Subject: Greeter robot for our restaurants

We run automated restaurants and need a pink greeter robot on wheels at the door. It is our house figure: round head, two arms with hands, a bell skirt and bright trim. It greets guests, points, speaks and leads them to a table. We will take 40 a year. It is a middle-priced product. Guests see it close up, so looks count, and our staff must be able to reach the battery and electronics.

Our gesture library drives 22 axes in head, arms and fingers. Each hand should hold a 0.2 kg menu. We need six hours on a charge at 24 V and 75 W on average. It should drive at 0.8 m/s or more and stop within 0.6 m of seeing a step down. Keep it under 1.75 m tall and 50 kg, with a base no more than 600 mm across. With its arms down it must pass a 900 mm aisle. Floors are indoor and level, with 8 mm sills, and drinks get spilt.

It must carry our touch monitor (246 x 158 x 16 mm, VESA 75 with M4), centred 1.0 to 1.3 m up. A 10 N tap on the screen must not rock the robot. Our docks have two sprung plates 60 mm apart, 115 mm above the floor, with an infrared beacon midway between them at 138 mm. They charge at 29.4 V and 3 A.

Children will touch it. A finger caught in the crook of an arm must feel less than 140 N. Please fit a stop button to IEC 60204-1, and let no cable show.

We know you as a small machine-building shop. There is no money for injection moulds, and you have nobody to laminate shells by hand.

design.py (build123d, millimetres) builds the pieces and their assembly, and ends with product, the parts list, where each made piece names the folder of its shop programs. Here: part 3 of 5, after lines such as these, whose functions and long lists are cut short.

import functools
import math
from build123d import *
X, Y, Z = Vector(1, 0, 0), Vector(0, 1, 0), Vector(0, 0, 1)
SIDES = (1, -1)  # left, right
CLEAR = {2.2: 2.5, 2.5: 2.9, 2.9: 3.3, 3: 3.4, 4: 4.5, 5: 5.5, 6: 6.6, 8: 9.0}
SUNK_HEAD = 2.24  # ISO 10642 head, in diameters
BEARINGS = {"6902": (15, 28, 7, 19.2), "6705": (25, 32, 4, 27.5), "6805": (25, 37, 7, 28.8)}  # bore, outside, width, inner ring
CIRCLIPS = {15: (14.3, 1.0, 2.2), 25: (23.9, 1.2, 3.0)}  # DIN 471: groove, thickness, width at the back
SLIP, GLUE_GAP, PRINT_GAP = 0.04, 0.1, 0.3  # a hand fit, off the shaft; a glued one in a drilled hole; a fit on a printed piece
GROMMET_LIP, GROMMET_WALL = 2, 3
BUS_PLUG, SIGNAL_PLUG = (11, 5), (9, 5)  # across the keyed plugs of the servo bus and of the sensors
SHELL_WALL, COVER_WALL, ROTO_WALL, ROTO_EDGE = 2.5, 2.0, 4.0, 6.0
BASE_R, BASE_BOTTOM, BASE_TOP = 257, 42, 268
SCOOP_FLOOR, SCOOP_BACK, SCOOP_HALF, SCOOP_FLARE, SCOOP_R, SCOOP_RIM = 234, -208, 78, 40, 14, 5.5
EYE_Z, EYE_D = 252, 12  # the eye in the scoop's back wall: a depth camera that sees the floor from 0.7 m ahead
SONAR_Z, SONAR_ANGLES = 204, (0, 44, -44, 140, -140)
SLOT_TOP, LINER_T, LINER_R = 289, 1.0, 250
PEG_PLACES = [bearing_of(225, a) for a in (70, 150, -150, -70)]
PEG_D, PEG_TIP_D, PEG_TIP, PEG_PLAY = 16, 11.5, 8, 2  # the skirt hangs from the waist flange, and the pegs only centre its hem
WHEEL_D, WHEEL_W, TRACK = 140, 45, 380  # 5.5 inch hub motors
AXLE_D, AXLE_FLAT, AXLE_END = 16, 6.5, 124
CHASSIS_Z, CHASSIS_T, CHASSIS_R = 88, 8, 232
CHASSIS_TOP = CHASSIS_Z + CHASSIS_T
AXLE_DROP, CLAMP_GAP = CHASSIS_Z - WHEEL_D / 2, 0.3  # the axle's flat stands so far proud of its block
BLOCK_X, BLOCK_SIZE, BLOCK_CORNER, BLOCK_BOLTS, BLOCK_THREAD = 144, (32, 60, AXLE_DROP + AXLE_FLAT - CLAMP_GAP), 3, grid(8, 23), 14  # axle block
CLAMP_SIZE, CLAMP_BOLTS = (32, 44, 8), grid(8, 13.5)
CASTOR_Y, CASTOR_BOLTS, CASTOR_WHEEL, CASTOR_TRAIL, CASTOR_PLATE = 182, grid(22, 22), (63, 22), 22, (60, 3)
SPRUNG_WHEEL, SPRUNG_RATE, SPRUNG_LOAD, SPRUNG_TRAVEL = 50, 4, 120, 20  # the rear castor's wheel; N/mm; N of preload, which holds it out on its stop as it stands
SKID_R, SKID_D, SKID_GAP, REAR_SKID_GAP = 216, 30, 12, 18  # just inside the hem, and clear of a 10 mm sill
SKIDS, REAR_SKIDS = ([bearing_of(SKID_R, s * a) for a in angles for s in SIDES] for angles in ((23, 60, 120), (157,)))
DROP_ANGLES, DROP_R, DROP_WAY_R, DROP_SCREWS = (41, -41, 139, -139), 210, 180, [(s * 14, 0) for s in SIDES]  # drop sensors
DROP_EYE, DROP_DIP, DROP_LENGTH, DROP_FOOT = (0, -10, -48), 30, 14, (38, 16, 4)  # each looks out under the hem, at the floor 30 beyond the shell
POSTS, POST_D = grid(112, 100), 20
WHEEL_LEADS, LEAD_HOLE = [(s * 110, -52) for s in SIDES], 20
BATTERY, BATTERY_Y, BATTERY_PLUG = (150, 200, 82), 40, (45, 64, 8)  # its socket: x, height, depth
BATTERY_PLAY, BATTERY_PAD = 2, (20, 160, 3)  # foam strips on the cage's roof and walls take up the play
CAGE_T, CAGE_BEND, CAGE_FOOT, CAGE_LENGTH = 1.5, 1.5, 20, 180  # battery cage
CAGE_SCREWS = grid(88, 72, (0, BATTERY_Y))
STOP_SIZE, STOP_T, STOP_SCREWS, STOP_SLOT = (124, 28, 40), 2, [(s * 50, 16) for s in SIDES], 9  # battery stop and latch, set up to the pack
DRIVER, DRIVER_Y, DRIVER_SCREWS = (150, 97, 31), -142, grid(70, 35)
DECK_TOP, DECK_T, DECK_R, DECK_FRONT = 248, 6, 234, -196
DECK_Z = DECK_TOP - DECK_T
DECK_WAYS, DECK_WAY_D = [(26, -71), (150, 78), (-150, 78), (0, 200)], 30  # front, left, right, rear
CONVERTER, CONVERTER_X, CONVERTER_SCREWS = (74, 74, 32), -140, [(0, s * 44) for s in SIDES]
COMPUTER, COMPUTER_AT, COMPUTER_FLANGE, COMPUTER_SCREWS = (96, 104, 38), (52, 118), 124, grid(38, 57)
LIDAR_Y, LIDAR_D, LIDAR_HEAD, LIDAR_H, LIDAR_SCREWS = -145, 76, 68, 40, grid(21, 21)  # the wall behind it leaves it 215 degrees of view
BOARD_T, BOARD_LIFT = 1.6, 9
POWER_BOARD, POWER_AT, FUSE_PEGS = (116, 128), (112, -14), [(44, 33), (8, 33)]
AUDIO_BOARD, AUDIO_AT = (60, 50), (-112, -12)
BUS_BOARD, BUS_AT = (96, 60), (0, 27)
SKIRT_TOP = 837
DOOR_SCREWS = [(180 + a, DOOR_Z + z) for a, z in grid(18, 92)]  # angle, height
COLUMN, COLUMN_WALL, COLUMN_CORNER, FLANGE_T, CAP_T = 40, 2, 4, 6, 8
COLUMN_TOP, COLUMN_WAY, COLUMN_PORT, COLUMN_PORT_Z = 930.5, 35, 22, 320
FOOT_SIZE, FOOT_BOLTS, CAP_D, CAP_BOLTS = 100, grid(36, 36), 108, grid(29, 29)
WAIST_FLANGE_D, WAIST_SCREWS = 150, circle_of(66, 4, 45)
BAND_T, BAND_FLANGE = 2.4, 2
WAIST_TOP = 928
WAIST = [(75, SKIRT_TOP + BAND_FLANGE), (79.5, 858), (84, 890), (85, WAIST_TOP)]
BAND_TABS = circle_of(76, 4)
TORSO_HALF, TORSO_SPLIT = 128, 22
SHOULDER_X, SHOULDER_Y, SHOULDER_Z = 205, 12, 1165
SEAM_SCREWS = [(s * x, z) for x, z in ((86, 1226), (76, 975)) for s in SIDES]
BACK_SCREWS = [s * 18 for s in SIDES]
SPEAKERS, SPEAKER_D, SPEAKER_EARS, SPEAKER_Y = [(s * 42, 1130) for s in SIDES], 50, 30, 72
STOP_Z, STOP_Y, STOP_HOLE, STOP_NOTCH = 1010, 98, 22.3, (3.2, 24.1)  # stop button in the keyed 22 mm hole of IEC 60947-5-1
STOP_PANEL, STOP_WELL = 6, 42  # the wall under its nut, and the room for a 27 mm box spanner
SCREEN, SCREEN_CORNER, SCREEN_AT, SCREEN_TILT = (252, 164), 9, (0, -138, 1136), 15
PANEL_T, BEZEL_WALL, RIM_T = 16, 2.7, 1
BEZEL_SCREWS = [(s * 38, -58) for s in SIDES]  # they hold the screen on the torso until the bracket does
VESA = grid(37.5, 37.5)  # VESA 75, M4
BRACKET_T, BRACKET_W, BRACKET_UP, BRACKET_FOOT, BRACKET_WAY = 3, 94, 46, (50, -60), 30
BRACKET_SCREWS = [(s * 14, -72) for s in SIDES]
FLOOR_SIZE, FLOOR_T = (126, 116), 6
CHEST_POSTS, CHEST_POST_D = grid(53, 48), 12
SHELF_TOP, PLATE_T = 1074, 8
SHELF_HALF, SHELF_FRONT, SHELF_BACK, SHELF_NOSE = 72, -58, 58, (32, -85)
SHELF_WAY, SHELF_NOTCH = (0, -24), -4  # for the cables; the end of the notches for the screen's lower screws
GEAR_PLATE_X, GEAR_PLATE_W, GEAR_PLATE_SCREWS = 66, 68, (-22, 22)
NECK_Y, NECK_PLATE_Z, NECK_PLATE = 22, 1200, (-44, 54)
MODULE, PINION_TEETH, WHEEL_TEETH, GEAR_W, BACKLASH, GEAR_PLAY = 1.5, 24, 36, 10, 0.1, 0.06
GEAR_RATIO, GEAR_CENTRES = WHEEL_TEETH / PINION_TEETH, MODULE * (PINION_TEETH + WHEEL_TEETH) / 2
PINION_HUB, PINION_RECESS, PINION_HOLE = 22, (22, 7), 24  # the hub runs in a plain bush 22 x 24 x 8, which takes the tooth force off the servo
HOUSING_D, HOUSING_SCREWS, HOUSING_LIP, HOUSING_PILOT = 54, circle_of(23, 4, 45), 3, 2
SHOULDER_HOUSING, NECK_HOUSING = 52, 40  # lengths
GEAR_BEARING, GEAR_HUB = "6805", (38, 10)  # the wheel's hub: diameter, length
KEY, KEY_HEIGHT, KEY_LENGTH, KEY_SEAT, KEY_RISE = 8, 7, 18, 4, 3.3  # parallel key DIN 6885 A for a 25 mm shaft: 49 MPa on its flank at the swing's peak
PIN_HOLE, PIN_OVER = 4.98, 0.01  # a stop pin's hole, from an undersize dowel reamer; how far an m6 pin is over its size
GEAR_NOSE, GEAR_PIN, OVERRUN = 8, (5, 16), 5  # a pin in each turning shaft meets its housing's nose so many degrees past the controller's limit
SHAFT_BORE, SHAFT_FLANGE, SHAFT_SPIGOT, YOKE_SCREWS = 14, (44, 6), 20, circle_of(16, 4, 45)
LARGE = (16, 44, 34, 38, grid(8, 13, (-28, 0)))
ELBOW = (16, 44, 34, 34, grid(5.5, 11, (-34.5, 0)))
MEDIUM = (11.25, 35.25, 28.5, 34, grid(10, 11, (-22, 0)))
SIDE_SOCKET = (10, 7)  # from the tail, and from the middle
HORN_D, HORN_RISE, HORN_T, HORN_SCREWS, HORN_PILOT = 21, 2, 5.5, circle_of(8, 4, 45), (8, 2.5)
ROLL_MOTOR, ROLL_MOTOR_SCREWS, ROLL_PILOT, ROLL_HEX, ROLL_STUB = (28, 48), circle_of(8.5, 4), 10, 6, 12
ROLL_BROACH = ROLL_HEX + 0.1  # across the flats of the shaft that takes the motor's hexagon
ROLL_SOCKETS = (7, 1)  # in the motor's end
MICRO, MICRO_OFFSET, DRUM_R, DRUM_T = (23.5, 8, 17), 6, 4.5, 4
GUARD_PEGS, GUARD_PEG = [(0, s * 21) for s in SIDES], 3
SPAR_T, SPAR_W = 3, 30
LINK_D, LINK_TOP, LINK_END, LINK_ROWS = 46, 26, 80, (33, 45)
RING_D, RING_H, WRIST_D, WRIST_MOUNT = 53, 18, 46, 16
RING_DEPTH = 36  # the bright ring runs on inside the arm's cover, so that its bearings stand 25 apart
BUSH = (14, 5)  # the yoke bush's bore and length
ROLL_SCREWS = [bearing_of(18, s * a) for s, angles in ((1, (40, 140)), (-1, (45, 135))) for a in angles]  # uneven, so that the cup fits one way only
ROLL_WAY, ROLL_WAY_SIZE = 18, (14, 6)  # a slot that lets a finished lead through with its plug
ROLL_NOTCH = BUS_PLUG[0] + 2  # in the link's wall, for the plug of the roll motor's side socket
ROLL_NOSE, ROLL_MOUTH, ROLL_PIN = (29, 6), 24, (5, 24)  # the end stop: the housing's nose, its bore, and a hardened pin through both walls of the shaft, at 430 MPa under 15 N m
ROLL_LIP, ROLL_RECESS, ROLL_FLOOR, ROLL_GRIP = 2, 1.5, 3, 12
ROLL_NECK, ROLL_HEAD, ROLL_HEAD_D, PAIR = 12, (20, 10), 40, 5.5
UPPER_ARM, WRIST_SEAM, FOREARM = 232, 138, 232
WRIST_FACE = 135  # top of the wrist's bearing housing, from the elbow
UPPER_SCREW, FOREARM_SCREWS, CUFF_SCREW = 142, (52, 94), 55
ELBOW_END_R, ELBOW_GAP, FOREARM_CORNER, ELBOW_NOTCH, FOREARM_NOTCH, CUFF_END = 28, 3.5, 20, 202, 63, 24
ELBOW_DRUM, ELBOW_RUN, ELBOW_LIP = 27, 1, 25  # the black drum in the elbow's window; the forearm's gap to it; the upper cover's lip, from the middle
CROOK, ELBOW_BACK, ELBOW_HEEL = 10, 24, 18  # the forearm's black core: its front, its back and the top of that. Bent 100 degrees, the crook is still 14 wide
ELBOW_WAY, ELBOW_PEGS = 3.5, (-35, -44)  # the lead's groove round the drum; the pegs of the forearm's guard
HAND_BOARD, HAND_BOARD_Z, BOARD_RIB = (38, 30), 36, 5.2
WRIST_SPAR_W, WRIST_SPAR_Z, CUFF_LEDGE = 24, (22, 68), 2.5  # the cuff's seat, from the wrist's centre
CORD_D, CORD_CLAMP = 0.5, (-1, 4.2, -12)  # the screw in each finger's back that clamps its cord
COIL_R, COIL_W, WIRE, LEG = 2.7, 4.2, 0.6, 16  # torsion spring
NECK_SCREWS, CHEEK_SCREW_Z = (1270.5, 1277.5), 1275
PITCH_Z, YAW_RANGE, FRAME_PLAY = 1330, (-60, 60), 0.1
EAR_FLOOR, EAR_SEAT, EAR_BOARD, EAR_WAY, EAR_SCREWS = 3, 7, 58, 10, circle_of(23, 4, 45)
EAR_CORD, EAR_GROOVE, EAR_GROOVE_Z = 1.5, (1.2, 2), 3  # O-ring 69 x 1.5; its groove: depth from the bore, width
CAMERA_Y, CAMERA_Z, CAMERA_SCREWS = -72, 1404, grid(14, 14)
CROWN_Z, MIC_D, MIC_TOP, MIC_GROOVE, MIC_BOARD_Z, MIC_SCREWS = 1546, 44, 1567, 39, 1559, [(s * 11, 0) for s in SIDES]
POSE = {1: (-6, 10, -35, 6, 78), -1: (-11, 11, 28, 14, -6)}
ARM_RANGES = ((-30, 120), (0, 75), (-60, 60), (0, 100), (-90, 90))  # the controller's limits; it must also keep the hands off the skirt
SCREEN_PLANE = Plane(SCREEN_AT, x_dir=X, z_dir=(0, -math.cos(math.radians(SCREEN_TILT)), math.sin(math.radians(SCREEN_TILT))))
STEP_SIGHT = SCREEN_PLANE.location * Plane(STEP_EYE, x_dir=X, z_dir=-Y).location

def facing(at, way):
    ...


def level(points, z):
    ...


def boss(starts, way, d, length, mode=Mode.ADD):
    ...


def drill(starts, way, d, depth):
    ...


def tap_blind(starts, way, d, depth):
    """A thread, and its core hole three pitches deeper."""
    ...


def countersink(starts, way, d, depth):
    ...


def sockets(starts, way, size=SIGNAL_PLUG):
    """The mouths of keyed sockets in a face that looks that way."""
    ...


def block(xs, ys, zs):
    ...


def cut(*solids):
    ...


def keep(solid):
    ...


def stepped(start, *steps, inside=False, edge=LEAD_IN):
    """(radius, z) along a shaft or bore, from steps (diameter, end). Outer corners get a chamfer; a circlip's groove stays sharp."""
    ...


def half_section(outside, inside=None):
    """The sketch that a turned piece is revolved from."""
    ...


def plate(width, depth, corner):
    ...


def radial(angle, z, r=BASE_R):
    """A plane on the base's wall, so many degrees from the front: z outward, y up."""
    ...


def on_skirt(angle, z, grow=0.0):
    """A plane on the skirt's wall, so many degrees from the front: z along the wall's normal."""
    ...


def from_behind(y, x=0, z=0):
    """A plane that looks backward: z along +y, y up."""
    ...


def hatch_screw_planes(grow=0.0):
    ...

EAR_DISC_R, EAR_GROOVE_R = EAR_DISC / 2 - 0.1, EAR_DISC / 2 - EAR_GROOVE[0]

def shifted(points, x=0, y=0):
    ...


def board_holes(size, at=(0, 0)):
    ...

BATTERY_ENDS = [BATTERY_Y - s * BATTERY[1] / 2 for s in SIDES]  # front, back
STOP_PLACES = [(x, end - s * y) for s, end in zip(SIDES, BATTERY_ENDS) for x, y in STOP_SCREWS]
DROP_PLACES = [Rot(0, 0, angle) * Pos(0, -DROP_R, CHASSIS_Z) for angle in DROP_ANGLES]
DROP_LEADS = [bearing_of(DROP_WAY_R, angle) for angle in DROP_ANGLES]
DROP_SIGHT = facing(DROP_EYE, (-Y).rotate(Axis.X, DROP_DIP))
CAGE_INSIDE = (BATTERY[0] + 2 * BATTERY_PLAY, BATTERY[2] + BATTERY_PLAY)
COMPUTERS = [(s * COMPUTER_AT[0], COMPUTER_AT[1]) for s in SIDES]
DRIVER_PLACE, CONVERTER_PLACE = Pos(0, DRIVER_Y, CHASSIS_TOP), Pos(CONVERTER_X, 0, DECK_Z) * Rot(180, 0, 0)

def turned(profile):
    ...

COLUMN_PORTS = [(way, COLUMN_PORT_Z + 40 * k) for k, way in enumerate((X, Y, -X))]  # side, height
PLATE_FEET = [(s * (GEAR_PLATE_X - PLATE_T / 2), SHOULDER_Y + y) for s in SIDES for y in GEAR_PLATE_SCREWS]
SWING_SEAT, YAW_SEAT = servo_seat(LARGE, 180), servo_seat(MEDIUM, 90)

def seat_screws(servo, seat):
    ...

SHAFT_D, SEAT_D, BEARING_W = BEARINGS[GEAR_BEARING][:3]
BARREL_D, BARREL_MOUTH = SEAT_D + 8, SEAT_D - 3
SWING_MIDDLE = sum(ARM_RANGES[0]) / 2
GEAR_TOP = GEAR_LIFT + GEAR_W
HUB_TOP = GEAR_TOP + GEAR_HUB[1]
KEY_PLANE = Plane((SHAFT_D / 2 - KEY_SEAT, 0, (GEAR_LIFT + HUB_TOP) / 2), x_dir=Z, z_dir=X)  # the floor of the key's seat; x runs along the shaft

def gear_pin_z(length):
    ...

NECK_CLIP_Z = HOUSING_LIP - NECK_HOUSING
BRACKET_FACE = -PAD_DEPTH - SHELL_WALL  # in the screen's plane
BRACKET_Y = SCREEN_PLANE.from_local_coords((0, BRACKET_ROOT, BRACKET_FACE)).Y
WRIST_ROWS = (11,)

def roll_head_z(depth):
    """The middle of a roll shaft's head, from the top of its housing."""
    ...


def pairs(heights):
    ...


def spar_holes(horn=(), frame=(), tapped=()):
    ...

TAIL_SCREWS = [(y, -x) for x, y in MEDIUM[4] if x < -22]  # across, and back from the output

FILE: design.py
def make_elbow_guard():
    """A drum over the elbow servo's nose, which the forearm passes with a gap that never changes. Its roof shuts the upper arm, and lies on the covers' lip."""
    nose, tail, width, thick, _ = ELBOW
    edge, side, play = UPPER_ARM - ELBOW_NOTCH, (width + PRINT_GAP) / 2, PRINT_GAP / 2
    roof = edge + COVER_WALL + PRINT_GAP
    with BuildPart() as guard:
        with BuildSketch(Plane.YZ):
            Circle(ELBOW_DRUM)
            Rectangle(ELBOW_DRUM, edge - PRINT_GAP, align=Align.MIN)
            Rectangle(side + COVER_WALL, roof, align=(Align.MAX, Align.MIN))
            with Locations((0, roof)):
                Rectangle(ELBOW_LIP + 3, COVER_WALL, align=(Align.MAX, Align.MIN))
        extrude(amount=thick / 2 + HORN_RISE - 0.5, both=True)
        extrude(Plane.YZ * Pos(0, (tail - nose) / 2) * plate(2 * side, nose + tail + PRINT_GAP, 2.5), amount=thick / 2 + play, both=True, mode=Mode.SUBTRACT)
        cut(block((-thick, thick), (-SPAR_W / 2 - PRINT_GAP, SPAR_W / 2 + PRINT_GAP), (-HORN_D / 2 - 0.5, tail)))
        with BuildSketch(Plane.YZ):  # the lead's groove: down the back, and round the drum
            Circle(ELBOW_DRUM + 1)
            Circle(ELBOW_DRUM - ELBOW_WAY, mode=Mode.SUBTRACT)
            Rectangle(4 * ELBOW_DRUM, 2 * ELBOW_DRUM, align=(Align.CENTER, Align.MAX), mode=Mode.INTERSECT)
            with Locations((ELBOW_DRUM - ELBOW_WAY, 0)):
                Rectangle(ELBOW_WAY + 1, tail, align=Align.MIN)
        extrude(amount=ELBOW_WAY / 2, both=True, mode=Mode.SUBTRACT)
    return guard.part


def make_forearm_guard():
    """A sleeve pegged between the forearm's spars: it wipes the drum, floors the crook, and holds the lead's slack."""
    half, foot = ELBOW[3] / 2 + HORN_RISE - PRINT_GAP / 2, -FOREARM_NOTCH - COVER_WALL
    with BuildPart() as guard:
        add(block((-half, half), (-CROOK, ELBOW_BACK), (foot, -ELBOW_HEEL)))
        add(block((-half, half), (-ELBOW_LIP, 0), (foot, -FOREARM_NOTCH)))
        drill([(-half, 0, 0)], X, 2 * (ELBOW_DRUM + ELBOW_RUN), 2 * half)
        boss([(-half - SPAR_T + 0.5, 0, z) for z in ELBOW_PEGS], X, GUARD_PEG, 2 * (half + SPAR_T - 0.5))
        drill([(-half, 0, -FOREARM_SCREWS[0])], X, CLEAR[3], 2 * half)  # for the tips of the covers' screws
        cut(block((COVER_WALL - half, half - COVER_WALL), (COVER_WALL - CROOK, ELBOW_BACK - COVER_WALL), (foot, 0)))
    return guard.part


WRIST_HEAD_Z = FOREARM - WRIST_FACE + roll_head_z(RING_H)


def make_wrist_spar():
    """Two screws hold it on the wrist shaft's head; it carries a cuff, whose rib for the hand board passes between its legs."""
    (low, high), crotch = WRIST_SPAR_Z, HAND_BOARD_Z + HAND_BOARD[1] / 2 + PRINT_GAP
    with BuildPart() as spar:
        with BuildSketch() as outline:
            with Locations((0, low)):
                Rectangle(WRIST_SPAR_W, high - low, align=(Align.CENTER, Align.MIN))
                Rectangle(BOARD_RIB + PRINT_GAP, crotch - low, align=(Align.CENTER, Align.MIN), mode=Mode.SUBTRACT)
            fillet(outline.vertices(), 1)
        extrude(amount=SPAR_T)
        spar_holes(frame=pairs([WRIST_HEAD_Z]), tapped=[CUFF_SCREW])
    return spar.part


def make_neck_cheek():
    top, bottom = -TAIL_SCREWS[0][1] + 5, CHEEK_SCREW_Z - PITCH_Z - 6
    with BuildPart() as cheek:
        extrude(Pos(0, (top + bottom) / 2) * plate(SPAR_W, top - bottom, 3), amount=SPAR_T)
        spar_holes([(u, -v) for u, v in TAIL_SCREWS], pairs([CHEEK_SCREW_Z - PITCH_Z]))
    return cheek.part


LINK = (LINK_D, LINK_END - LINK_TOP, LARGE[3] / 2 + HORN_RISE, [LINK_END - s for s in LINK_ROWS])  # diameter, height, flats, screw rows
WRIST_CUP = (WRIST_D, WRIST_MOUNT, ELBOW[3] / 2 + HORN_RISE, WRIST_ROWS)
LINK_FLAT, LINK_NOTCH = 27, 20


def flat_depth(height):
    return min(LINK_FLAT, height - 3.5)


def mount_profile(d, height, *_):
    outside = stepped(-ROLL_LIP, (BEARINGS["6902"][1] - SLIP, 0), (d, height), edge=0.3)
    return outside, stepped(-ROLL_LIP, (25, ROLL_RECESS), (ROLL_PILOT + 0.1, ROLL_RECESS + ROLL_FLOOR), (ROLL_MOTOR[0] + 0.4, height), inside=True, edge=0.3)


def cable_way(top, depth):
    with BuildSketch(Plane.XY.offset(top)) as way:
        with Locations((-ROLL_WAY, 0)):
            SlotOverall(*ROLL_WAY_SIZE, rotation=90)
    extrude(way.sketch, amount=-depth, mode=Mode.SUBTRACT)


def motor_mount(d, height, flat, rows):
    """A cup for a roll motor; its spigot holds the bearings down in the housing below."""
    with BuildPart() as mount:
        revolve(half_section(*mount_profile(d, height)), Axis.Z)
        for s in SIDES:
            cut(block((-30, 30), (s * flat, s * 30), (height - flat_depth(height), height)))
            drill([(x, s * flat, z) for x, z in pairs(rows)], -s * Y, 3, flat - 5)
        countersink(level(ROLL_MOTOR_SCREWS, ROLL_RECESS), Z, 2.5, ROLL_FLOOR)
        drill(level(ROLL_SCREWS, 0), Z, CLEAR[3], height)
        drill(level(ROLL_SCREWS, ROLL_GRIP), Z, 6, height)
        cable_way(height, height)
        if height > LINK_FLAT:  # the motor's plug goes in from the side, and the forearm's lead passes under it
            cut(block((-d, 0), (-ROLL_NOTCH / 2, ROLL_NOTCH / 2), (height - LINK_NOTCH, height)))
    return mount.part


def roll_housing_profile(d, depth, *_):
    nose, end = ROLL_NOSE[0], -depth - ROLL_NOSE[1]
    outside = stepped(end, (nose, -depth), *[(WRIST_D, -RING_H)] * (depth > RING_H), (d, 0))
    return outside, stepped(end, (ROLL_MOUTH, ROLL_LIP - depth), (BEARINGS["6902"][1], 0), inside=True, edge=0.3)


def stop_face(stop, side, along):
    """A point in the plane of a nose's stop face, against which the pin lies flat once it has turned by stop."""
    return tuple(Vector(along, side * ROLL_PIN[0] / 2).rotate(Axis.Z, side * stop))[:2]


def roll_housing(d, depth, stop):
    """What is left of its nose stops the shaft's pin, before the cable winds up."""
    with BuildPart() as ring:
        revolve(half_section(*roll_housing_profile(d, depth)), Axis.Z)
        with BuildSketch(Plane.XY.offset(-depth)):
            Polygon(stop_face(stop, -1, 0), stop_face(stop, -1, d), (d, -d), (d, d), stop_face(stop, 1, d), stop_face(stop, 1, 0), align=None)
        extrude(amount=-ROLL_NOSE[1], mode=Mode.SUBTRACT)
        tap_blind(level(ROLL_SCREWS, 0), -Z, 3, 9.5)
        cable_way(0, depth)
    return ring.part


ROLL_TIP, ROLL_SOCKET, ROLL_BORE, ROLL_PIN_DROP, ROLL_SHOULDER = 0.5, 10, 8, 3.5, 18.8
ROLL_SPACING = RING_DEPTH - 2 * (ROLL_LIP + BEARINGS["6902"][2])

def roll_shaft_profile(depth):
    (groove, clip, _), foot = CIRCLIPS[15], roll_head_z(depth) - ROLL_HEAD[1] / 2
    outside = stepped(foot, (ROLL_HEAD_D, -depth - ROLL_NECK), (ROLL_SHOULDER, ROLL_LIP - depth), (15, -ROLL_LIP), (groove, clip + 0.1 - ROLL_LIP), (15, ROLL_TIP), edge=0.3)
    return outside, [(ROLL_BORE / 2, foot), (ROLL_BORE / 2, ROLL_TIP - ROLL_SOCKET), (ROLL_BROACH / 2, ROLL_TIP - ROLL_SOCKET), (ROLL_BROACH / 2, ROLL_TIP)]


def roll_shaft(depth, pin_way):
    """The motor's hexagon has room in its socket, so that the bearings alone centre the shaft; the flats carry the torque."""
    flat = ELBOW[3] / 2
    with BuildPart() as shaft:
        revolve(half_section(*roll_shaft_profile(depth)), Axis.Z)
        keep(block((-flat, flat), (-ROLL_HEAD[0] / 2, ROLL_HEAD[0] / 2), (-100, ROLL_TIP)))
        with BuildSketch(Plane.XY.offset(ROLL_TIP)):
            RegularPolygon(ROLL_BROACH / 2, 6, major_radius=False)
        extrude(amount=-ROLL_SOCKET, mode=Mode.SUBTRACT)
        for s in SIDES:
            tap_blind([(s * flat, y, roll_head_z(depth)) for y in (-PAIR, PAIR)], -s * X, 3, 8.5)
        drill([Z * (-depth - ROLL_PIN_DROP) - pin_way * flat], pin_way, PIN_HOLE, 2 * flat)
    return shaft.part


def make_roll_shaft():
    return roll_shaft(RING_DEPTH, X)


def make_wrist_shaft():
    return roll_shaft(RING_H, Y)


# ================================================================ circuit boards, bare
def make_board(size):
    with BuildPart() as board:
        extrude(plate(*size, 2), amount=BOARD_T)
        if size != HAND_BOARD:  # that one slides into the cuffs
            drill(level(board_holes(size), 0), Z, 3.2, BOARD_T)
    return board.part


def make_power_board():
    with BuildPart() as board:
        add(make_board(POWER_BOARD))
        drill(level(FUSE_PEGS, 0), Z, 2.4, BOARD_T)
    return board.part


def make_ear_board():
    with BuildPart() as board:
        boss([(0, 0, 0)], Z, EAR_BOARD, BOARD_T)
        drill([(0, 0, 0)], Z, EAR_WAY, BOARD_T)
        drill(level(EAR_SCREWS, 0), Z, 3.2, BOARD_T)
    return board.part


# ================================================================ bought parts, by their outsides
SCREW_KINDS = {"Cap screw": "ISO4762 M", "Sunk screw": "ISO10642 M", "Button screw": "ISO7380 M", "Tapping screw": "TAPPING ", "Thumb screw": "knurled thumb screw DIN 653 M"}
CAP_HEADS = {2.5: 4.5, 3: 5.5, 4: 7, 5: 8.5, 6: 10, 8: 13}


def make_screw(kind, d, length):
    r, tip = d / 2, 0.12 * d
    shank = [(r - tip, -length), (r, tip - length)]
    if kind == "Tapping screw":
        shank = [(0.1 * d, -length), (r, 0.8 * d - length)]
    head = {"Cap screw": [(r, 0), (CAP_HEADS.get(d, d) / 2, 0), (CAP_HEADS.get(d, d) / 2, 0.9 * d), (CAP_HEADS.get(d, d) / 2 - 0.1 * d, d)],
            "Sunk screw": [(r, -0.62 * d), (SUNK_HEAD * r, 0)],
            "Button screw": [(r, 0), (0.95 * d, 0), (0.95 * d, 0.08 * d), (0.8 * d, 0.3 * d), (0.38 * d, 0.55 * d)],
            "Tapping screw": [(r, 0), (0.95 * d, 0), (0.95 * d, 0.48 * d), (0.62 * d, 0.83 * d)],
            "Thumb screw": [(r, 0), (2 * d, 0), (2 * d, 0.8 * d)]}[kind]
    with BuildPart() as screw:
        revolve(half_section(shank + head), Axis.Z)
        if kind != "Thumb screw":
            with BuildSketch(Plane.XY.offset(head[-1][1])):
                RegularPolygon(0.3 * d, 6)
            extrude(amount=-0.45 * d, mode=Mode.SUBTRACT)
    return screw.part


def make_nut(d, flats, height):
    with BuildPart() as nut:
        with BuildSketch():
            RegularPolygon(flats / 2, 6, major_radius=False)
            Circle(d / 2, mode=Mode.SUBTRACT)
        extrude(amount=height)
    return nut.part


def make_lock_nut():
    with BuildPart() as nut:
        add(make_nut(8, 13, 6.8))
        revolve(half_section([(6.1, 6.8), (6.1, 8.3), (5.2, 9.2)], [(4, 6.8), (4, 9.2)]), Axis.Z)
    return nut.part


def make_grommet(hole, wall):
    """It lines a hole in a plate that lies between z = 0 and z = wall."""
    lip = hole + 2 * GROMMET_LIP
    outside = stepped(-GROMMET_LIP, (lip, 0), (hole, wall), (lip, wall + GROMMET_LIP))
    return turned((outside, stepped(-GROMMET_LIP, (hole - 2 * GROMMET_WALL, wall + GROMMET_LIP), inside=True, edge=1)))


def make_o_ring():
    with BuildPart() as ring:
        Torus(EAR_GROOVE_R + EAR_CORD / 2, EAR_CORD / 2)
    return ring.part


def make_ring(d, bore, start, end):
    with BuildPart() as ring:
        boss([(0, 0, start)], Z, d, end - start)
        drill([(0, 0, start)], Z, bore, end - start)
    return ring.part


def make_inner_ring(bearing):
    bore, _, width, ring = BEARINGS[bearing]
    return turned((stepped(0, (ring, width), edge=0.1), stepped(0, (bore, width), inside=True, edge=0.3)))


def make_outer_ring(bearing):
    _, outside, width, ring = BEARINGS[bearing]
    return turned((stepped(0, (outside, width), edge=0.3), stepped(0, (ring + 0.1, width), inside=True, edge=0.1)))


def make_circlip(d):
    groove, thickness, width = CIRCLIPS[d]
    with BuildPart() as clip:
        with BuildSketch():
            with Locations((-0.3 * width, 0)):
                Circle(groove / 2 + 0.7 * width)
            with Locations(*[(groove / 2 + 1.2, s * 2.6) for s in SIDES]):
                Circle(1.9)
                Circle(0.9, mode=Mode.SUBTRACT)
            Circle(groove / 2, mode=Mode.SUBTRACT)
            Rectangle(groove, 2, align=(Align.MIN, Align.CENTER), mode=Mode.SUBTRACT)
        extrude(amount=thickness)
    return clip.part


def make_key():
    with BuildPart() as key:
        with BuildSketch():
            SlotOverall(KEY_LENGTH, KEY)
        extrude(amount=KEY_HEIGHT)
    return key.part


def make_pin(d, length):
    return turned((stepped(0, (d, length), edge=0.2), None))


def make_stop_pin(d, length):
    return make_pin(d + PIN_OVER, length)


def spring_tips(closed):
    """The two legs' tips of a knuckle spring: in the palm, in the finger."""
    x = (COIL_W - WIRE) / 2
    return Vector(-x, COIL_R, LEG), Vector(x, COIL_R, -LEG).rotate(Axis.X, -closed)


def make_torsion_spring(closed):
    x = (COIL_W - WIRE) / 2
    with BuildPart() as spring:
        boss([(-COIL_W / 2, 0, 0)], X, 2 * COIL_R + WIRE + 0.1, COIL_W)
        boss([(-x + 0.05, COIL_R, 0)], Z, WIRE, LEG)
        boss([Vector(x - 0.05, COIL_R, 0).rotate(Axis.X, -closed)], (-Z).rotate(Axis.X, -closed), WIRE, LEG)
        drill([(-COIL_W / 2, 0, 0)], X, 2 * COIL_R - WIRE - 0.1, COIL_W)
    return spring.part


def make_servo_case(servo):
    """The output is the z axis; the tail points to -x."""
    nose, tail, width, thick, screws = servo
    with BuildPart() as case:
        extrude(Pos((nose - tail) / 2, 0) * plate(nose + tail, width, 2.5), amount=thick / 2, both=True)
        drill([(0, 0, -thick / 2)], Z, 8.1, thick)
        with Locations(*[facing((-tail, 0, z), X) for z in (-9, 0, 9)]):  # keyed bus sockets
            Box(*BUS_PLUG[::-1], 2, mode=Mode.SUBTRACT)
        with Locations(*[facing((SIDE_SOCKET[0] - tail, s * width / 2, z), Y) for s in SIDES for z in (SIDE_SOCKET[1], -SIDE_SOCKET[1])]):
            Box(*BUS_PLUG[::-1], 2, mode=Mode.SUBTRACT)
        for s in SIDES:
            drill([(0, 0, s * thick / 2)], -s * Z, HORN_D + 0.3, HORN_T - HORN_RISE + 0.1)
            drill(level(screws, s * thick / 2), -s * Z, 2.5, 5)
    return case.part


def make_servo_output(servo):
    """Horn and idler disc on their shaft."""
    face = servo[3] / 2 + HORN_RISE
    with BuildPart() as output:
        boss([(0, 0, -face)], Z, 8, 2 * face)
        for s in SIDES:
            boss([(0, 0, s * face)], -s * Z, HORN_D, HORN_T)
            drill(level(HORN_SCREWS, s * face), -s * Z, 2.5, HORN_T)
        if servo is ELBOW:  # pilots for the forearm's spars
            revolve(half_section(stepped(-face - HORN_PILOT[1], (HORN_PILOT[0] - SLIP, face + HORN_PILOT[1]), edge=0.3)), Axis.Z)
    return output.part


def make_roll_motor():
    with BuildPart() as motor:
        revolve(half_section(stepped(-2, (ROLL_PILOT, 0), (ROLL_MOTOR[0], ROLL_MOTOR[1]), edge=0.3)), Axis.Z)
        drill([(0, 0, -2)], Z, 7.1, 14)
        drill(level(ROLL_MOTOR_SCREWS, 0), Z, 2.5, 6)
        sockets([(x, 0, ROLL_MOTOR[1]) for x in ROLL_SOCKETS], Z, BUS_PLUG[::-1])
        sockets([(0.5 - ROLL_MOTOR[0] / 2, 0, ROLL_MOTOR[1] - 4)], -X, BUS_PLUG)
    return motor.part


def make_roll_motor_shaft():
    with BuildPart() as shaft:
        boss([(0, 0, -2.5)], Z, 7, 14.4)
        with BuildSketch(Plane.XY.offset(-2.5)):
            RegularPolygon((ROLL_HEX - SLIP) / 2, 6, major_radius=False)
        extrude(amount=2.5 - ROLL_STUB)
    return shaft.part


def make_finger_servo():
    length, width, height = MICRO
    with BuildPart() as case:
        extrude(Pos(MICRO_OFFSET, 0) * plate(length, width, 0.5), amount=-height)
        drill([(0, 0, 0)], -Z, 4.1, 6)
    return case.part


def make_cord_drum():
    return turned(([(2, -5.9), (2, 0.4), (DRUM_R + 0.6, 0.4), (DRUM_R + 0.6, 1.4), (DRUM_R - CORD_D / 2, 1.4), (DRUM_R - CORD_D / 2, DRUM_T - 0.6),
                    (DRUM_R + 0.6, DRUM_T - 0.6), (DRUM_R + 0.6, DRUM_T + 0.4)], None))


def make_hub_stator():
    """z runs outward from the wheel's middle; the axle's flat lies toward +x."""
    end, collar = AXLE_END - TRACK / 2, BLOCK_X + BLOCK_SIZE[0] / 2 - TRACK / 2
    with BuildPart() as stator:
        revolve(half_section(stepped(end, (AXLE_D - SLIP, collar), (24, -WHEEL_W / 2 - 0.2), (20, 15))), Axis.Z)
        cut(block((AXLE_FLAT, 20), (-10, 10), (end, collar)))
    return stator.part


def make_hub_wheel():
    with BuildPart() as wheel:
        Cylinder(WHEEL_D / 2, WHEEL_W)
        fillet(wheel.edges().filter_by(GeomType.CIRCLE), 10)
        drill([(0, 0, -WHEEL_W / 2)], Z, 20.1, WHEEL_W / 2 + 15.1)
        drill([(0, 0, WHEEL_W / 2)], -Z, 100, 3)
    return wheel.part


def castor_axle(wheel):
    return (0, CASTOR_TRAIL, wheel / 2 - CHASSIS_Z)


def make_castor_plate():
    size, thick = CASTOR_PLATE
    with BuildPart() as top:
        extrude(plate(size, size, 6), amount=-thick)
        revolve(half_section([(9, -17), (9, -14.1), (6, -14.1), (6, -8), (22, -8), (22, -thick)]), Axis.Z)
        drill(level(CASTOR_BOLTS, 0), -Z, CLEAR[6], thick)
    return top.part


def make_castor_fork(wheel, sprung=False):
    gap, axle = CASTOR_WHEEL[1] / 2 + 0.5, castor_axle(wheel)
    with BuildPart() as fork:
        boss([(0, 0, -8.05)], -Z, 48, 6)
        for x in (gap, -gap - 2.5):
            with BuildSketch(Plane.YZ.offset(x)):
                Polygon((-18, -12), (CASTOR_TRAIL - 8, axle[2] - 6), (CASTOR_TRAIL + 9, axle[2] + 4), (18, -12), align=None)
                with Locations(axle[1:]):
                    Circle(10)
            extrude(amount=2.5, dir=X)
        boss([(-gap, *axle[1:])], X, 8, 2 * gap)
        if sprung:
            boss([(0, -17, -12)], -Z, 13, 24)  # its spring cartridge
        drill([(0, 0, 0)], -Z, 12.1, 20)
    return fork.part


def make_castor_wheel(d):
    with BuildPart() as wheel:
        Cylinder(d / 2, CASTOR_WHEEL[1])
        fillet(wheel.edges().filter_by(GeomType.CIRCLE), 5)
        Hole(4.05)
    return wheel.part


def make_battery():
    x, z, depth = BATTERY_PLUG
    with BuildPart() as pack:
        extrude(plate(*BATTERY[:2], 5), amount=BATTERY[2])
        extrude(from_behind(BATTERY[1] / 2, x, z) * plate(16, 8.5, 2), amount=-depth, mode=Mode.SUBTRACT)  # XT60 socket
    return pack.part


def make_battery_pad():
    with BuildPart() as pad:
        Box(*BATTERY_PAD, align=(Align.CENTER, Align.CENTER, Align.MAX))
    return pad.part


def make_flanged_box(size, flange, screws, ports, at, finned=True):
    """A cased unit that is screwed down by its flanges; ports: its sockets (place, the way it looks) where it stands at."""
    with BuildPart() as unit:
        extrude(plate(*flange, 3), amount=3)
        extrude(plate(*size[:2], 3), amount=size[2])
        if finned:
            with BuildSketch(Plane.XY.offset(size[2])):
                with GridLocations(9, 0, int(size[0] // 9) - 1, 1):
                    Rectangle(5, size[1])
            extrude(amount=-5, mode=Mode.SUBTRACT)
        drill(level(screws, 0), Z, CLEAR[4], 3)
        for place, way in ports.values():
            sockets([(at.inverse() * Pos(place)).position], way)
    return unit.part


def make_lidar():
    with BuildPart() as lidar:
        revolve(half_section(stepped(0, (LIDAR_D, 20), (LIDAR_HEAD, LIDAR_H), edge=2)), Axis.Z)
        sockets([(0, LIDAR_D / 2, 8)], Y)
        drill(level(LIDAR_SCREWS, 0), Z, 3, 7)
    return lidar.part


def make_cable_bush():
    bore, length = BUSH
    return turned((stepped(0.2 - length, (SHAFT_SPIGOT + 0.6, 0), (SHAFT_SPIGOT + 3, 1.2)), stepped(0.2 - length, (bore, 1.2), inside=True)))


def make_sensor(d, length):
    return turned((stepped(-length, (d, 0)), None))


def make_rocker():
    with BuildPart() as rocker:
        extrude(plate(19, 12.7, 0.1), amount=-11)
        extrude(plate(7.8, 4.8, 0.1), amount=-17.1)
        extrude(plate(21, 15, 0.5), amount=2)
        with BuildSketch(Plane.XZ):
            Polygon((-8.3, 2), (8.3, 2), (8.3, 5.1), (-8.3, 3), align=None)
        extrude(amount=5, both=True)
    return rocker.part


def make_charge_socket():
    with BuildPart() as socket:
        revolve(half_section(stepped(-14, (12, -10), (16, 0), (19, 5))), Axis.Z)
        drill([(0, 0, 5)], -Z, 12.5, 8)
    return socket.part


def make_stop_button():
    with BuildPart() as button:
        revolve(half_section([(10, -40), (10, -14), (11, -14), (11, 0), (15, 0), (15, 8), (9, 8), (9, 14), (20, 14), (20, 21), (16, 25), (8, 27)]), Axis.Z)
        add(block((-1.5, 1.5), (0, 12.7), (-2.5, 0)))  # the lug that keeps it from turning
    return button.part


def make_speaker():
    with BuildPart() as speaker:
        with BuildSketch():
            Circle(SPEAKER_D / 2)
            SlotCenterToCenter(2 * SPEAKER_EARS, 9, rotation=90)
        extrude(amount=-2)
        revolve(half_section([(13, -20), (13, -11), (22, -2)]), Axis.Z)
        revolve(half_section([(8, -7), (21, 0)]), Axis.Z, mode=Mode.SUBTRACT)
        drill([(0, s * SPEAKER_EARS, 0) for s in SIDES], -Z, CLEAR[2.9], 2)
    return speaker.part


def make_touch_panel():
    with BuildPart() as panel:
        extrude(plate(*(v - 2 * BEZEL_WALL - 0.8 for v in SCREEN), SCREEN_CORNER - BEZEL_WALL), amount=-PANEL_T)
        drill(level(VESA, -PANEL_T), Z, 4, 6)
        sockets([(0, 0, -PANEL_T)], -Z)
    return panel.part


def make_camera():
    with BuildPart() as camera:
        extrude(plate(34, 34, 2), amount=BOARD_T)
        boss([(0, 0, 0)], Z, 14, 26)
        drill(level(CAMERA_SCREWS, 0), Z, CLEAR[2.2], BOARD_T)
    return camera.part


def make_microphones():
    with BuildPart() as array:
        boss([(0, 0, 0)], -Z, MIC_GROOVE - 6, BOARD_T)
        drill(level(MIC_SCREWS, 0), -Z, CLEAR[2.2], BOARD_T)
    return array.part


# ================================================================ where each copy stands, what it moves with, and the order of assembly
WORLD, FACING = Location(), Rot(0, 0, 90)
places, bodies, joins, joints, drives, couples, springs, cables, tools = {}, {"base": []}, [], [], [], [], [], [], []


def spot(at, point=(0, 0, 0)):
    return [round(v, 3) for v in (FACING * at * Pos(Vector(point))).position]


def aim(at, way):
    return [round(v, 5) for v in ((FACING * at * Pos(Vector(way))).position - (FACING * at).position).normalized()]


def put(piece, body, at=WORLD):
    """Places one more copy, and gives its name."""
    places.setdefault(piece, []).append(FACING * (at.location if isinstance(at, Plane) else at))
    name = f"{piece}-{len(places[piece])}"
    bodies.setdefault(body, []).append(name)
    return name


def step(copies, way=None, travel=0, at=WORLD):
    """A step of assembly: the copies come from that way."""
    copies = [copies] if isinstance(copies, str) else list(copies)
    return {"put": copies, "from": aim(at, way), "travel": travel} if way else {"put": copies}


def group(name, steps, way=None, travel=0, at=WORLD):
    return [{"group": name, "steps": steps}, step("@" + name, way, travel, at)]


def screws(kind, d, length, body, starts, way, at=WORLD):
    """Screws whose heads bear at starts, driven that way. Those in tapped metal get medium threadlocker; the thumb screws have a nylon patch."""
    name = f"{kind} {'' if kind == 'Tapping screw' else 'M'}{d}x{length}"
    return step([put(name, body, at * facing(start, -Vector(way)).location) for start in starts], -Vector(way), length + 8, at)


def hinge(name, on, moves, at, way, span=None):
    joints.append({"name": name, "type": "hinge", "on": on, "moves": moves, "at": spot(at), "axis": aim(at, way), **({"range": list(span)} if span else {})})


# N m at each motor's output, rated and peak; a servo's peak is its stall torque, and with a brushless motor it holds a third of that for good
TORQUES = {"Hub": (3.5, 10), "Large": (4.3, 13), "Elbow": (3, 9), "Medium": (1.35, 4.1), "Roll": (1.7, 5), "Finger": (0.08, 0.25)}


def drive(joint, motor, kind, speed, gain=1.0):
    """gain: the ratio of the gearing behind the motor, times its efficiency."""
    rated, peak = (round(gain * torque, 2) for torque in TORQUES[kind])
    drives.append({"joint": joint, "by": list(motor), "rated": rated, "peak": peak, "speed": speed})


def servo(size, case_body, output_body, at, turned_to):
    """A bus servo's case, and its output, which stands as the piece on its horn does."""
    return put(f"{size} servo", case_body, at), put(f"{size} servo horn", output_body, turned_to)


def ball_bearing(size, fixed, turning, at, seat, shaft):
    # The seats are H7 and k5, drawn at their nominal sizes
    outer, inner = put(f"Bearing {size} outer", fixed, at), put(f"Bearing {size} inner", turning, at)
    joins.extend([[outer, seat, "press"], [inner, shaft, "press"]])
    return [outer, inner]


def stop_pin(size, body, shaft, at, tip, z, way=X):
    """Pressed into a shaft once that is in its bearings, until its tip stands at that radius."""
    d, length = size
    joins.append([put(f"Stop pin {d}x{length}", body, at * facing(way * (tip - length) + Z * z, way).location), shaft, "press"])  # 0.03 tight
    return step(joins[-1][0], way, length + 10, at)


def grommets(hole, wall, starts, way=Z):
    """Pushed into their holes; starts lie on the wall's far face."""
    return step([put(f"Grommet {hole}x{wall}", "base", facing(at, way)) for at in starts], way, 20)


def board(piece, size, centre, z):
    holes = board_holes(size, centre)
    return [step([put("Board spacer", "base", Pos(x, y, z)) for x, y in holes], Z, 30), step(put(piece, "base", Pos(*centre, z + BOARD_LIFT)), Z, 40),
            screws("Cap screw", 3, 16, "base", level(holes, z + BOARD_LIFT + BOARD_T), -Z)]


def side_name(s):
    return "left" if s > 0 else "right"


def chassis():
    """With the four M8 under the deck posts undone, it comes out through the base's mouth, and lays open wheels, driver and converter."""
    steps = [step(put("Chassis plate", "base", Pos(0, 0, CHASSIS_Z))), grommets(LEAD_HOLE, CHASSIS_T, level(WHEEL_LEADS + DROP_LEADS, CHASSIS_Z))]
    for s in SIDES:
        name, at, hub = f"{side_name(s)} wheel", Pos(s * BLOCK_X, 0, CHASSIS_Z), Plane((s * TRACK / 2, 0, WHEEL_D / 2), x_dir=-Z, z_dir=s * X).location
        motor = put("Hub motor axle", "base", hub), put("Hub motor wheel", name, hub)
        under = -AXLE_DROP - AXLE_FLAT - CLAMP_SIZE[2]
        clamp = put("Axle clamp", "base", at * Pos(0, 0, under))  # 4 x 5 kN on a flat 9.3 wide: it takes 30 N m before an edge lifts
        steps += [step(put("Axle block", "base", at), -Z, 40), screws("Cap screw", 6, 20, "base", level(BLOCK_BOLTS, CHASSIS_T), -Z, at), step(motor, s * X, 120),
                  step(clamp, -Z, 30), screws("Cap screw", 6, 20, "base", level(CLAMP_BOLTS, under), Z, at)]
        hinge(name, "base", name, hub, (0, 0, s))
        drive(name, motor, "Hub", 820)
    for s, end, kind, wheel in ((-1, "front", "Castor", CASTOR_WHEEL[0]), (1, "rear", "Sprung castor", SPRUNG_WHEEL)):
        at = Pos(0, s * CASTOR_Y, CHASSIS_Z)
        axle = at * facing(castor_axle(wheel), X).location
        steps += [step([put(f"{kind} plate", "base", at), put(f"{kind} fork", f"{end} castor", at), put(f"{kind} wheel", f"{end} castor wheel", axle)], -Z, 60),
                  screws("Cap screw", 6, 10, "base", level(CASTOR_BOLTS, -CASTOR_PLATE[1]), Z, at)]
        hinge(f"{end} castor", "base", f"{end} castor", at, Z)
        hinge(f"{end} castor wheel", f"{end} castor", f"{end} castor wheel", axle, Z)
    for k, at in enumerate(DROP_PLACES):
        sight = at * DROP_SIGHT.location
        holder, sensor = put("Drop holder", "base", at), put("Drop sensor", "base", sight)
        joins.append([sensor, holder, "glue"])
        steps += [*group(f"drop sensor {k + 1}", [step(holder), step(sensor, Z, 25, sight)], -Z, 60), screws("Cap screw", 4, 10, "base", level(DROP_SCREWS, -DROP_FOOT[2]), Z, at)]
    at, (width, height) = Pos(0, BATTERY_Y, CHASSIS_TOP), CAGE_INSIDE
    cage = put("Battery cage", "base", at)
    pads = [put("Battery pad", "base", at * Pos(k * width / 2, 0, height / (1 + abs(k))) * Rot(0, 90 * k, 0)) for k in (0, *SIDES)]
    joins.extend([pad, cage, "glue"] for pad in pads)
    return steps + [
        step([put("Skid", "base", Pos(x, y, SKID_GAP)) for x, y in SKIDS], -Z, 40), step([put("Rear skid", "base", Pos(x, y, REAR_SKID_GAP)) for x, y in REAR_SKIDS], -Z, 40),
        screws("Cap screw", 6, 20, "base", level(SKIDS + REAR_SKIDS, CHASSIS_TOP), -Z),
        step([put("Deck post", "base", Pos(x, y, CHASSIS_TOP)) for x, y in POSTS], Z, 60), screws("Cap screw", 8, 20, "base", level(POSTS, CHASSIS_Z), Z),
        *group("battery cage", [step(cage), step(pads, Y, 190)], Z, 160), screws("Cap screw", 4, 8, "base", level(CAGE_SCREWS, CHASSIS_TOP + CAGE_T), -Z),
        step(put("Battery stop", "base", Pos(0, BATTERY_ENDS[0], CHASSIS_TOP) * Rot(0, 0, 180)), Z, 160),
        screws("Thumb screw", 5, 10, "base", level(STOP_PLACES[:2], CHASSIS_TOP + STOP_T), -Z),
        step(put("Wheel driver", "base", DRIVER_PLACE), Z, 160), screws("Cap screw", 4, 10, "base", level(shifted(DRIVER_SCREWS, 0, DRIVER_Y), CHASSIS_TOP + 3), -Z)]


def deck():
    steps = [step(put("Deck", "base", Pos(0, 0, DECK_Z))), grommets(DECK_WAY_D, DECK_T, level(DECK_WAYS, DECK_Z)),
             step(put("Logic converter", "base", CONVERTER_PLACE), -Z, 50), screws("Cap screw", 4, 8, "base", level(shifted(CONVERTER_SCREWS, CONVERTER_X), DECK_Z - 3), Z)]
    for computer, at in zip(("Navigation computer", "Interaction computer"), COMPUTERS):
        steps += [step(put(computer, "base", Pos(*at, DECK_TOP)), Z, 60), screws("Cap screw", 4, 8, "base", level(shifted(COMPUTER_SCREWS, *at), DECK_TOP + 3), -Z)]
    steps += [*board("Power board", POWER_BOARD, POWER_AT, DECK_TOP), *board("Audio board", AUDIO_BOARD, AUDIO_AT, DECK_TOP)]
    tube, foot, flange, cap = (put(piece, "base", Pos(0, 0, z)) for piece, z in (
        ("Column tube", DECK_TOP + FLANGE_T), ("Column foot", DECK_TOP), ("Waist flange", SKIRT_TOP - ROTO_WALL - FLANGE_T), ("Column cap", COLUMN_TOP - CAP_T)))
    joins.extend([tube, other, "weld"] for other in (foot, flange, cap))  # MAG fillet welds, in a jig
    steps += [*group("column", [step(tube), step(flange, Z, 120), step(foot, -Z, 20), step(cap, Z, 20)], Z, 60),
              *[grommets(COLUMN_PORT, COLUMN_WALL, [way * (COLUMN / 2 - COLUMN_WALL) + Z * z], way) for way, z in COLUMN_PORTS],
              screws("Cap screw", 8, 25, "base", level(FOOT_BOLTS, DECK_TOP + FLANGE_T), -Z),
              step([put("Lock nut M8", "base", Pos(x, y, DECK_Z) * Rot(180, 0, 0)) for x, y in FOOT_BOLTS], -Z, 40)]
    return [*group("deck", steps, Z, 60), screws("Cap screw", 8, 20, "base", level(POSTS, DECK_TOP), -Z)]


def inserts(planes, shell):
    copies = [put("Insert M4", "base", at) for at in planes]
    joins.extend([copy, shell, "press"] for copy in copies)
    return [step(copy, Z, 20, at.location) for copy, at in zip(copies, planes)]


def lower_shells():
    shell, skirt, strip = put("Base shell", "base"), put("Skirt", "base"), put("Bumper strip", "base")
    joins.append([strip, shell, "glue"])
    steps = [step(shell), step(strip, -Z, 40)]
    for angle in SONAR_ANGLES:
        at = radial(angle, SONAR_Z).location
        window, sensor = put("Sonar window", "base", at), put("Ultrasonic sensor", "base", at * Pos(0, 0, 1.3))
        joins.extend([[window, shell, "glue"], [sensor, window, "glue"]])
        steps += [step(window, Z, 30, at), step(sensor, Z, 30, at)]
    steps += inserts(hatch_screw_planes(-0.2), shell)
    joins.append([put("Floor camera", "base", facing((0, SCOOP_BACK, EYE_Z), -Y)), shell, "glue"])
    steps.append(step(joins[-1][0], -Y, 70))
    sonars = [s for s in steps if s["put"][0].startswith(("Sonar", "Ultrasonic"))]
    liner, wall = put("Slot liner", "base", Pos(0, 0, BASE_TOP)), put("Slot wall", "base", Pos(0, 0, BASE_TOP + LINER_T))
    joins.append([wall, liner, "glue"])  # a closed bead of sealant
    return [step([put("Shell spacer", "base", Pos(x, y, DECK_TOP)) for x, y in PEG_PLACES], Z, 40),
            *group("base shell", [s for s in steps if s not in sonars], Z, 900), *sonars,
            *group("slot liner", [step(liner), step(wall, Z, 20)], Z, 680),
            step([put("Skirt peg", "base", Pos(x, y, BASE_TOP + LINER_T)) for x, y in PEG_PLACES], Z, 40),
            screws("Cap screw", 5, 55, "base", level(PEG_PLACES, SLOT_TOP + PEG_TIP), -Z),
            *group("skirt", [step(skirt), *inserts([on_skirt(*place, -0.2) for place in DOOR_SCREWS], skirt)], Z, 660),
            step(put("Lower band", "base"), Z, 180), step(put("Waist", "base"), Z, 110),
            screws("Cap screw", 4, 16, "base", level(WAIST_SCREWS, WAIST[0][1] + 3), -Z),
            step(put("Upper band", "base"), Z, 40), screws("Tapping screw", 2.9, 9.5, "base", level(BAND_TABS, WAIST_TOP + BAND_FLANGE), -Z)]


def geared_joint(name, part, body, at, angle, span):
    """The servo, spur pair and hollow shaft of a shoulder's swing or of the head's yaw; the shaft is turned by angle about the plate's z."""
    length, label, kind, seat = (SHOULDER_HOUSING, "Large", LARGE, SWING_SEAT) if part == "Shoulder" else (NECK_HOUSING, "Medium", MEDIUM, YAW_SEAT)
    way = Z if name != "right swing" else -Z
    shaft_at, fast, between = at * Rot(0, 0, angle), f"{name} pinion", Pos(0, 0, HOUSING_LIP - length + BEARING_W)
    pinion_at = at * Pos(GEAR_CENTRES, 0, 0) * Rot(0, 0, 180 / PINION_TEETH - GEAR_RATIO * angle)
    barrel, shaft = put(f"{part} housing", "base", at * Rot(0, 0, (way.Z - 1) * SWING_MIDDLE)), put(f"{part} shaft", body, shaft_at)
    motor = servo(label, "base", fast, at * seat, pinion_at * Pos(0, 0, -kind[3] / 2))
    pinion, wheel = put("Pinion", fast, pinion_at), put(f"{part} gear", body, shaft_at)
    collar, key = put(f"{part} collar", body, shaft_at * Pos(0, 0, HOUSING_PILOT)), put("Key", body, shaft_at * KEY_PLANE.location)
    clip = put(f"Circlip {SHAFT_D}", body, shaft_at * Pos(0, 0, HUB_TOP if part == "Shoulder" else NECK_CLIP_Z - CIRCLIPS[SHAFT_D][1]))
    gear_plate, bush = put(f"{part} plate", "base", at), put("Plain bush", "base", at * Pos(GEAR_CENTRES, 0, 0))
    joins.append([bush, gear_plate, "press"])
    steps = [step(barrel), step(ball_bearing(GEAR_BEARING, "base", body, at * Pos(0, 0, HOUSING_LIP - length), barrel, shaft), Z, length + 10, at),
             step(put(f"{part} spacer", "base", at * between), Z, length, at), step(put(f"{part} inner spacer", body, shaft_at * between), Z, length, at),
             step(ball_bearing(GEAR_BEARING, "base", body, at * Pos(0, 0, HOUSING_PILOT - BEARING_W), barrel, shaft), Z, 20, at),
             *group(f"{name} plate", [step(gear_plate), step(bush, Z, 20, at)], Z, 20, at), screws("Cap screw", 3, 16, "base", level(HOUSING_SCREWS, PLATE_T), -Z, at),
             step(motor, -Z, 60, at), screws("Cap screw", 2.5, 12, "base", level(seat_screws(kind, seat), PLATE_T), -Z, at),  # a ring slipped over the horn centres it in the bush meanwhile
             step(pinion, Z, 30, at), screws("Cap screw", 2.5, 16, fast, level(HORN_SCREWS, GEAR_TOP - PINION_RECESS[1]), -Z, pinion_at)]
    if part == "Shoulder":  # the shaft is pressed in against a tube on the far inner ring
        steps += [step(shaft, -Z, 105, at), step(collar, Z, 45, at), step(key, X, 8, shaft_at), step(wheel, Z, 35, at), step(clip, Z, 20, at)]
    else:
        steps += [*group("neck shaft", [step(shaft), step(key, X, 20, shaft_at), step(wheel, -Z, 95, at), step(collar, -Z, 75, at)], Z, 90, at), step(clip, -Z, 25, at)]
    hinge(name, "base", body, at, way, span)
    hinge(fast, "base", fast, pinion_at, way)
    couples.append({"follows": fast, "drive": name, "ratio": -GEAR_RATIO, "between": [pinion, wheel]})
    drive(name, motor, label, 60, GEAR_RATIO * 0.95)
    return steps + [stop_pin(GEAR_PIN, body, shaft, shaft_at, BARREL_D / 2 + 1, gear_pin_z(length))]


NECK_FRAME = Plane((0, NECK_Y, NECK_PLATE_Z), x_dir=-Y, z_dir=Z).location
PITCH_FRAME = Pos(0, NECK_Y, PITCH_Z)

def chest():
    floor, shelf = COLUMN_TOP + FLOOR_T, SHELF_TOP - PLATE_T
    posts = [step(put("Chest floor", "base", Pos(0, 0, COLUMN_TOP))), grommets(DECK_WAY_D, FLOOR_T, [(0, 0, COLUMN_TOP)]),
             step([put("Chest post", "base", Pos(x, y, floor)) for x, y in CHEST_POSTS], Z, 40),
             screws("Cap screw", 5, 16, "base", level(CHEST_POSTS, COLUMN_TOP), Z)]
    top = [step(put("Chest shelf", "base", Pos(0, 0, shelf))), grommets(DECK_WAY_D, PLATE_T, [(*SHELF_WAY, shelf)]), *board("Servo bus board", BUS_BOARD, BUS_AT, SHELF_TOP)]
    for s in SIDES:
        at, swing = Plane((s * GEAR_PLATE_X, SHOULDER_Y, SHOULDER_Z), x_dir=-Z, z_dir=-s * X).location, POSE[s][0]
        top += group(f"{side_name(s)} shoulder drive", geared_joint(f"{side_name(s)} swing", "Shoulder", f"{side_name(s)} shoulder", at, s * swing, [v - swing for v in ARM_RANGES[0]]), Z, 140)
    top.append(screws("Cap screw", 4, 16, "base", level(PLATE_FEET, shelf), Z))
    return [*group("chest posts", posts, Z, 60), screws("Cap screw", 8, 14, "base", level(CAP_BOLTS, floor), -Z),
            *group("shoulders", top, Z, 40), screws("Cap screw", 5, 16, "base", level(CHEST_POSTS, SHELF_TOP), -Z),
            step(put("Screen bracket", "base", Pos(0, BRACKET_Y, SHELF_TOP)), Z, 140), screws("Cap screw", 4, 10, "base", level(BRACKET_SCREWS, SHELF_TOP + BRACKET_T), -Z),
            *group("neck drive", geared_joint("head yaw", "Neck", "neck", NECK_FRAME, 0, YAW_RANGE), Z, 60),
            screws("Cap screw", 4, 16, "base", level(PLATE_FEET, NECK_PLATE_Z + PLATE_T), -Z)]


def torso():
    """The screen goes on the torso's front at the bench; that hangs on the bracket by its ledge while the four VESA screws go in from behind."""
    screen = SCREEN_PLANE.location
    bezel, rim, panel = put("Screen bezel", "base", screen), put("Screen rim", "base", screen * Pos(0, 0, -RIM_T)), put("Touch panel", "base", screen)
    joins.extend([[rim, bezel, "glue"], [panel, bezel, "glue"]])  # the panel on stretch-release tape
    chest_shell, eye = put("Torso front", "base"), put("Step camera", "base", STEP_SIGHT)
    joins.append([eye, chest_shell, "glue"])
    front = [step(chest_shell), step(eye, Z, 20, STEP_SIGHT), *group("screen", [step(bezel), step(panel, Z, 30, screen), step(rim, Z, 20, screen)], Z, 40, screen),
             screws("Tapping screw", 2.9, 9.5, "base", level(BEZEL_SCREWS, BRACKET_FACE), Z, screen)]
    back = [step(put("Torso back", "base")), step(put("Stop button", "base", from_behind(STOP_Y, z=STOP_Z)), Y, 60),
            step(put("Stop button nut", "base", from_behind(STOP_Y - STOP_PANEL - 5, z=STOP_Z)), -Y, 90),
            step([put("Speaker", "base", from_behind(SPEAKER_Y, x, z)) for x, z in SPEAKERS], -Y, 80),
            screws("Tapping screw", 2.9, 9.5, "base", [(x, SPEAKER_Y - 2, z + s * SPEAKER_EARS) for x, z in SPEAKERS for s in SIDES], Y)]
    return [{"group": "torso front", "steps": front}, {"put": ["@torso front"], "path": [spot(WORLD, move) for move in ((0, -8, 6.5), (0, -36, 11), (0, -120, 0))]},
            screws("Cap screw", 4, 20, "base", level(VESA, BRACKET_FACE - BRACKET_T), Z, screen) | {"travel": 200},
            *group("torso back", back, Y, 120),
            screws("Tapping screw", 2.9, 16, "base", [(x, TORSO_SPLIT + 5, z) for x, z in SEAM_SCREWS], -Y),
            screws("Cap screw", 4, 12, "base", [(x, SHELF_BACK + 4, SHELF_TOP - PLATE_T / 2) for x in BACK_SCREWS], -Y)]


def roll_joint(name, pieces, depth, fixed, turning, at, turned_to, pin_way):
    """A planetary servo in its cup, over a housing with two bearings; the housing's top is z = 0. pieces: cup, housing, shaft."""
    ring, shaft = put(pieces[1], fixed, at), put(pieces[2], turning, turned_to)
    face, width = Pos(0, 0, ROLL_RECESS + ROLL_FLOOR), BEARINGS["6902"][2]
    motor = put("Roll motor", fixed, at * face), put("Roll motor shaft", turning, turned_to * face)
    drive(name, motor, "Roll", 120 if "wrist" in name else 90)
    joins.append([motor[1], shaft, "glue"])  # demountable retaining compound: it fills the hexagon's play, and lets go when it is warmed
    cup = [step(put(pieces[0], fixed, at)), step(motor, Z, 70, at), screws("Sunk screw", 2.5, 8, fixed, level(ROLL_MOTOR_SCREWS, ROLL_RECESS), Z, at)]
    lower, upper = (step(ball_bearing("6902", fixed, turning, at * Pos(0, 0, z), ring, shaft), Z, depth + 7, at) for z in (ROLL_LIP - depth, -ROLL_LIP - width))
    spacers = [step(put(piece, body, frame * Pos(0, 0, ROLL_LIP - depth + width)), Z, depth, at)
               for piece, body, frame in (("Roll spacer", fixed, at), ("Roll inner spacer", turning, turned_to)) if depth == RING_DEPTH]
    return [step(ring), lower, *spacers, upper, step(shaft, -Z, depth + 12, at), step(put("Circlip 15", turning, turned_to * Pos(0, 0, -ROLL_LIP)), Z, 15, at),
            stop_pin(ROLL_PIN, turning, shaft, turned_to, ROLL_NOSE[0] / 2, -depth - ROLL_PIN_DROP, pin_way),
            *group(f"{name} motor", cup, Z, 45, at), screws("Cap screw", 3, 20, fixed, level(ROLL_SCREWS, ROLL_GRIP), -Z, at)]


def flank(at, x):
    """The plane of a spar on the side x of a link: y up the link, z outward."""
    s = math.copysign(1, x)
    return at * Plane((x, 0, 0), x_dir=s * Y, z_dir=s * X).location


def sunk(d, length, body, points, spar):
    return screws("Sunk screw", d, length, body, level(points, SPAR_T), -Z, spar)
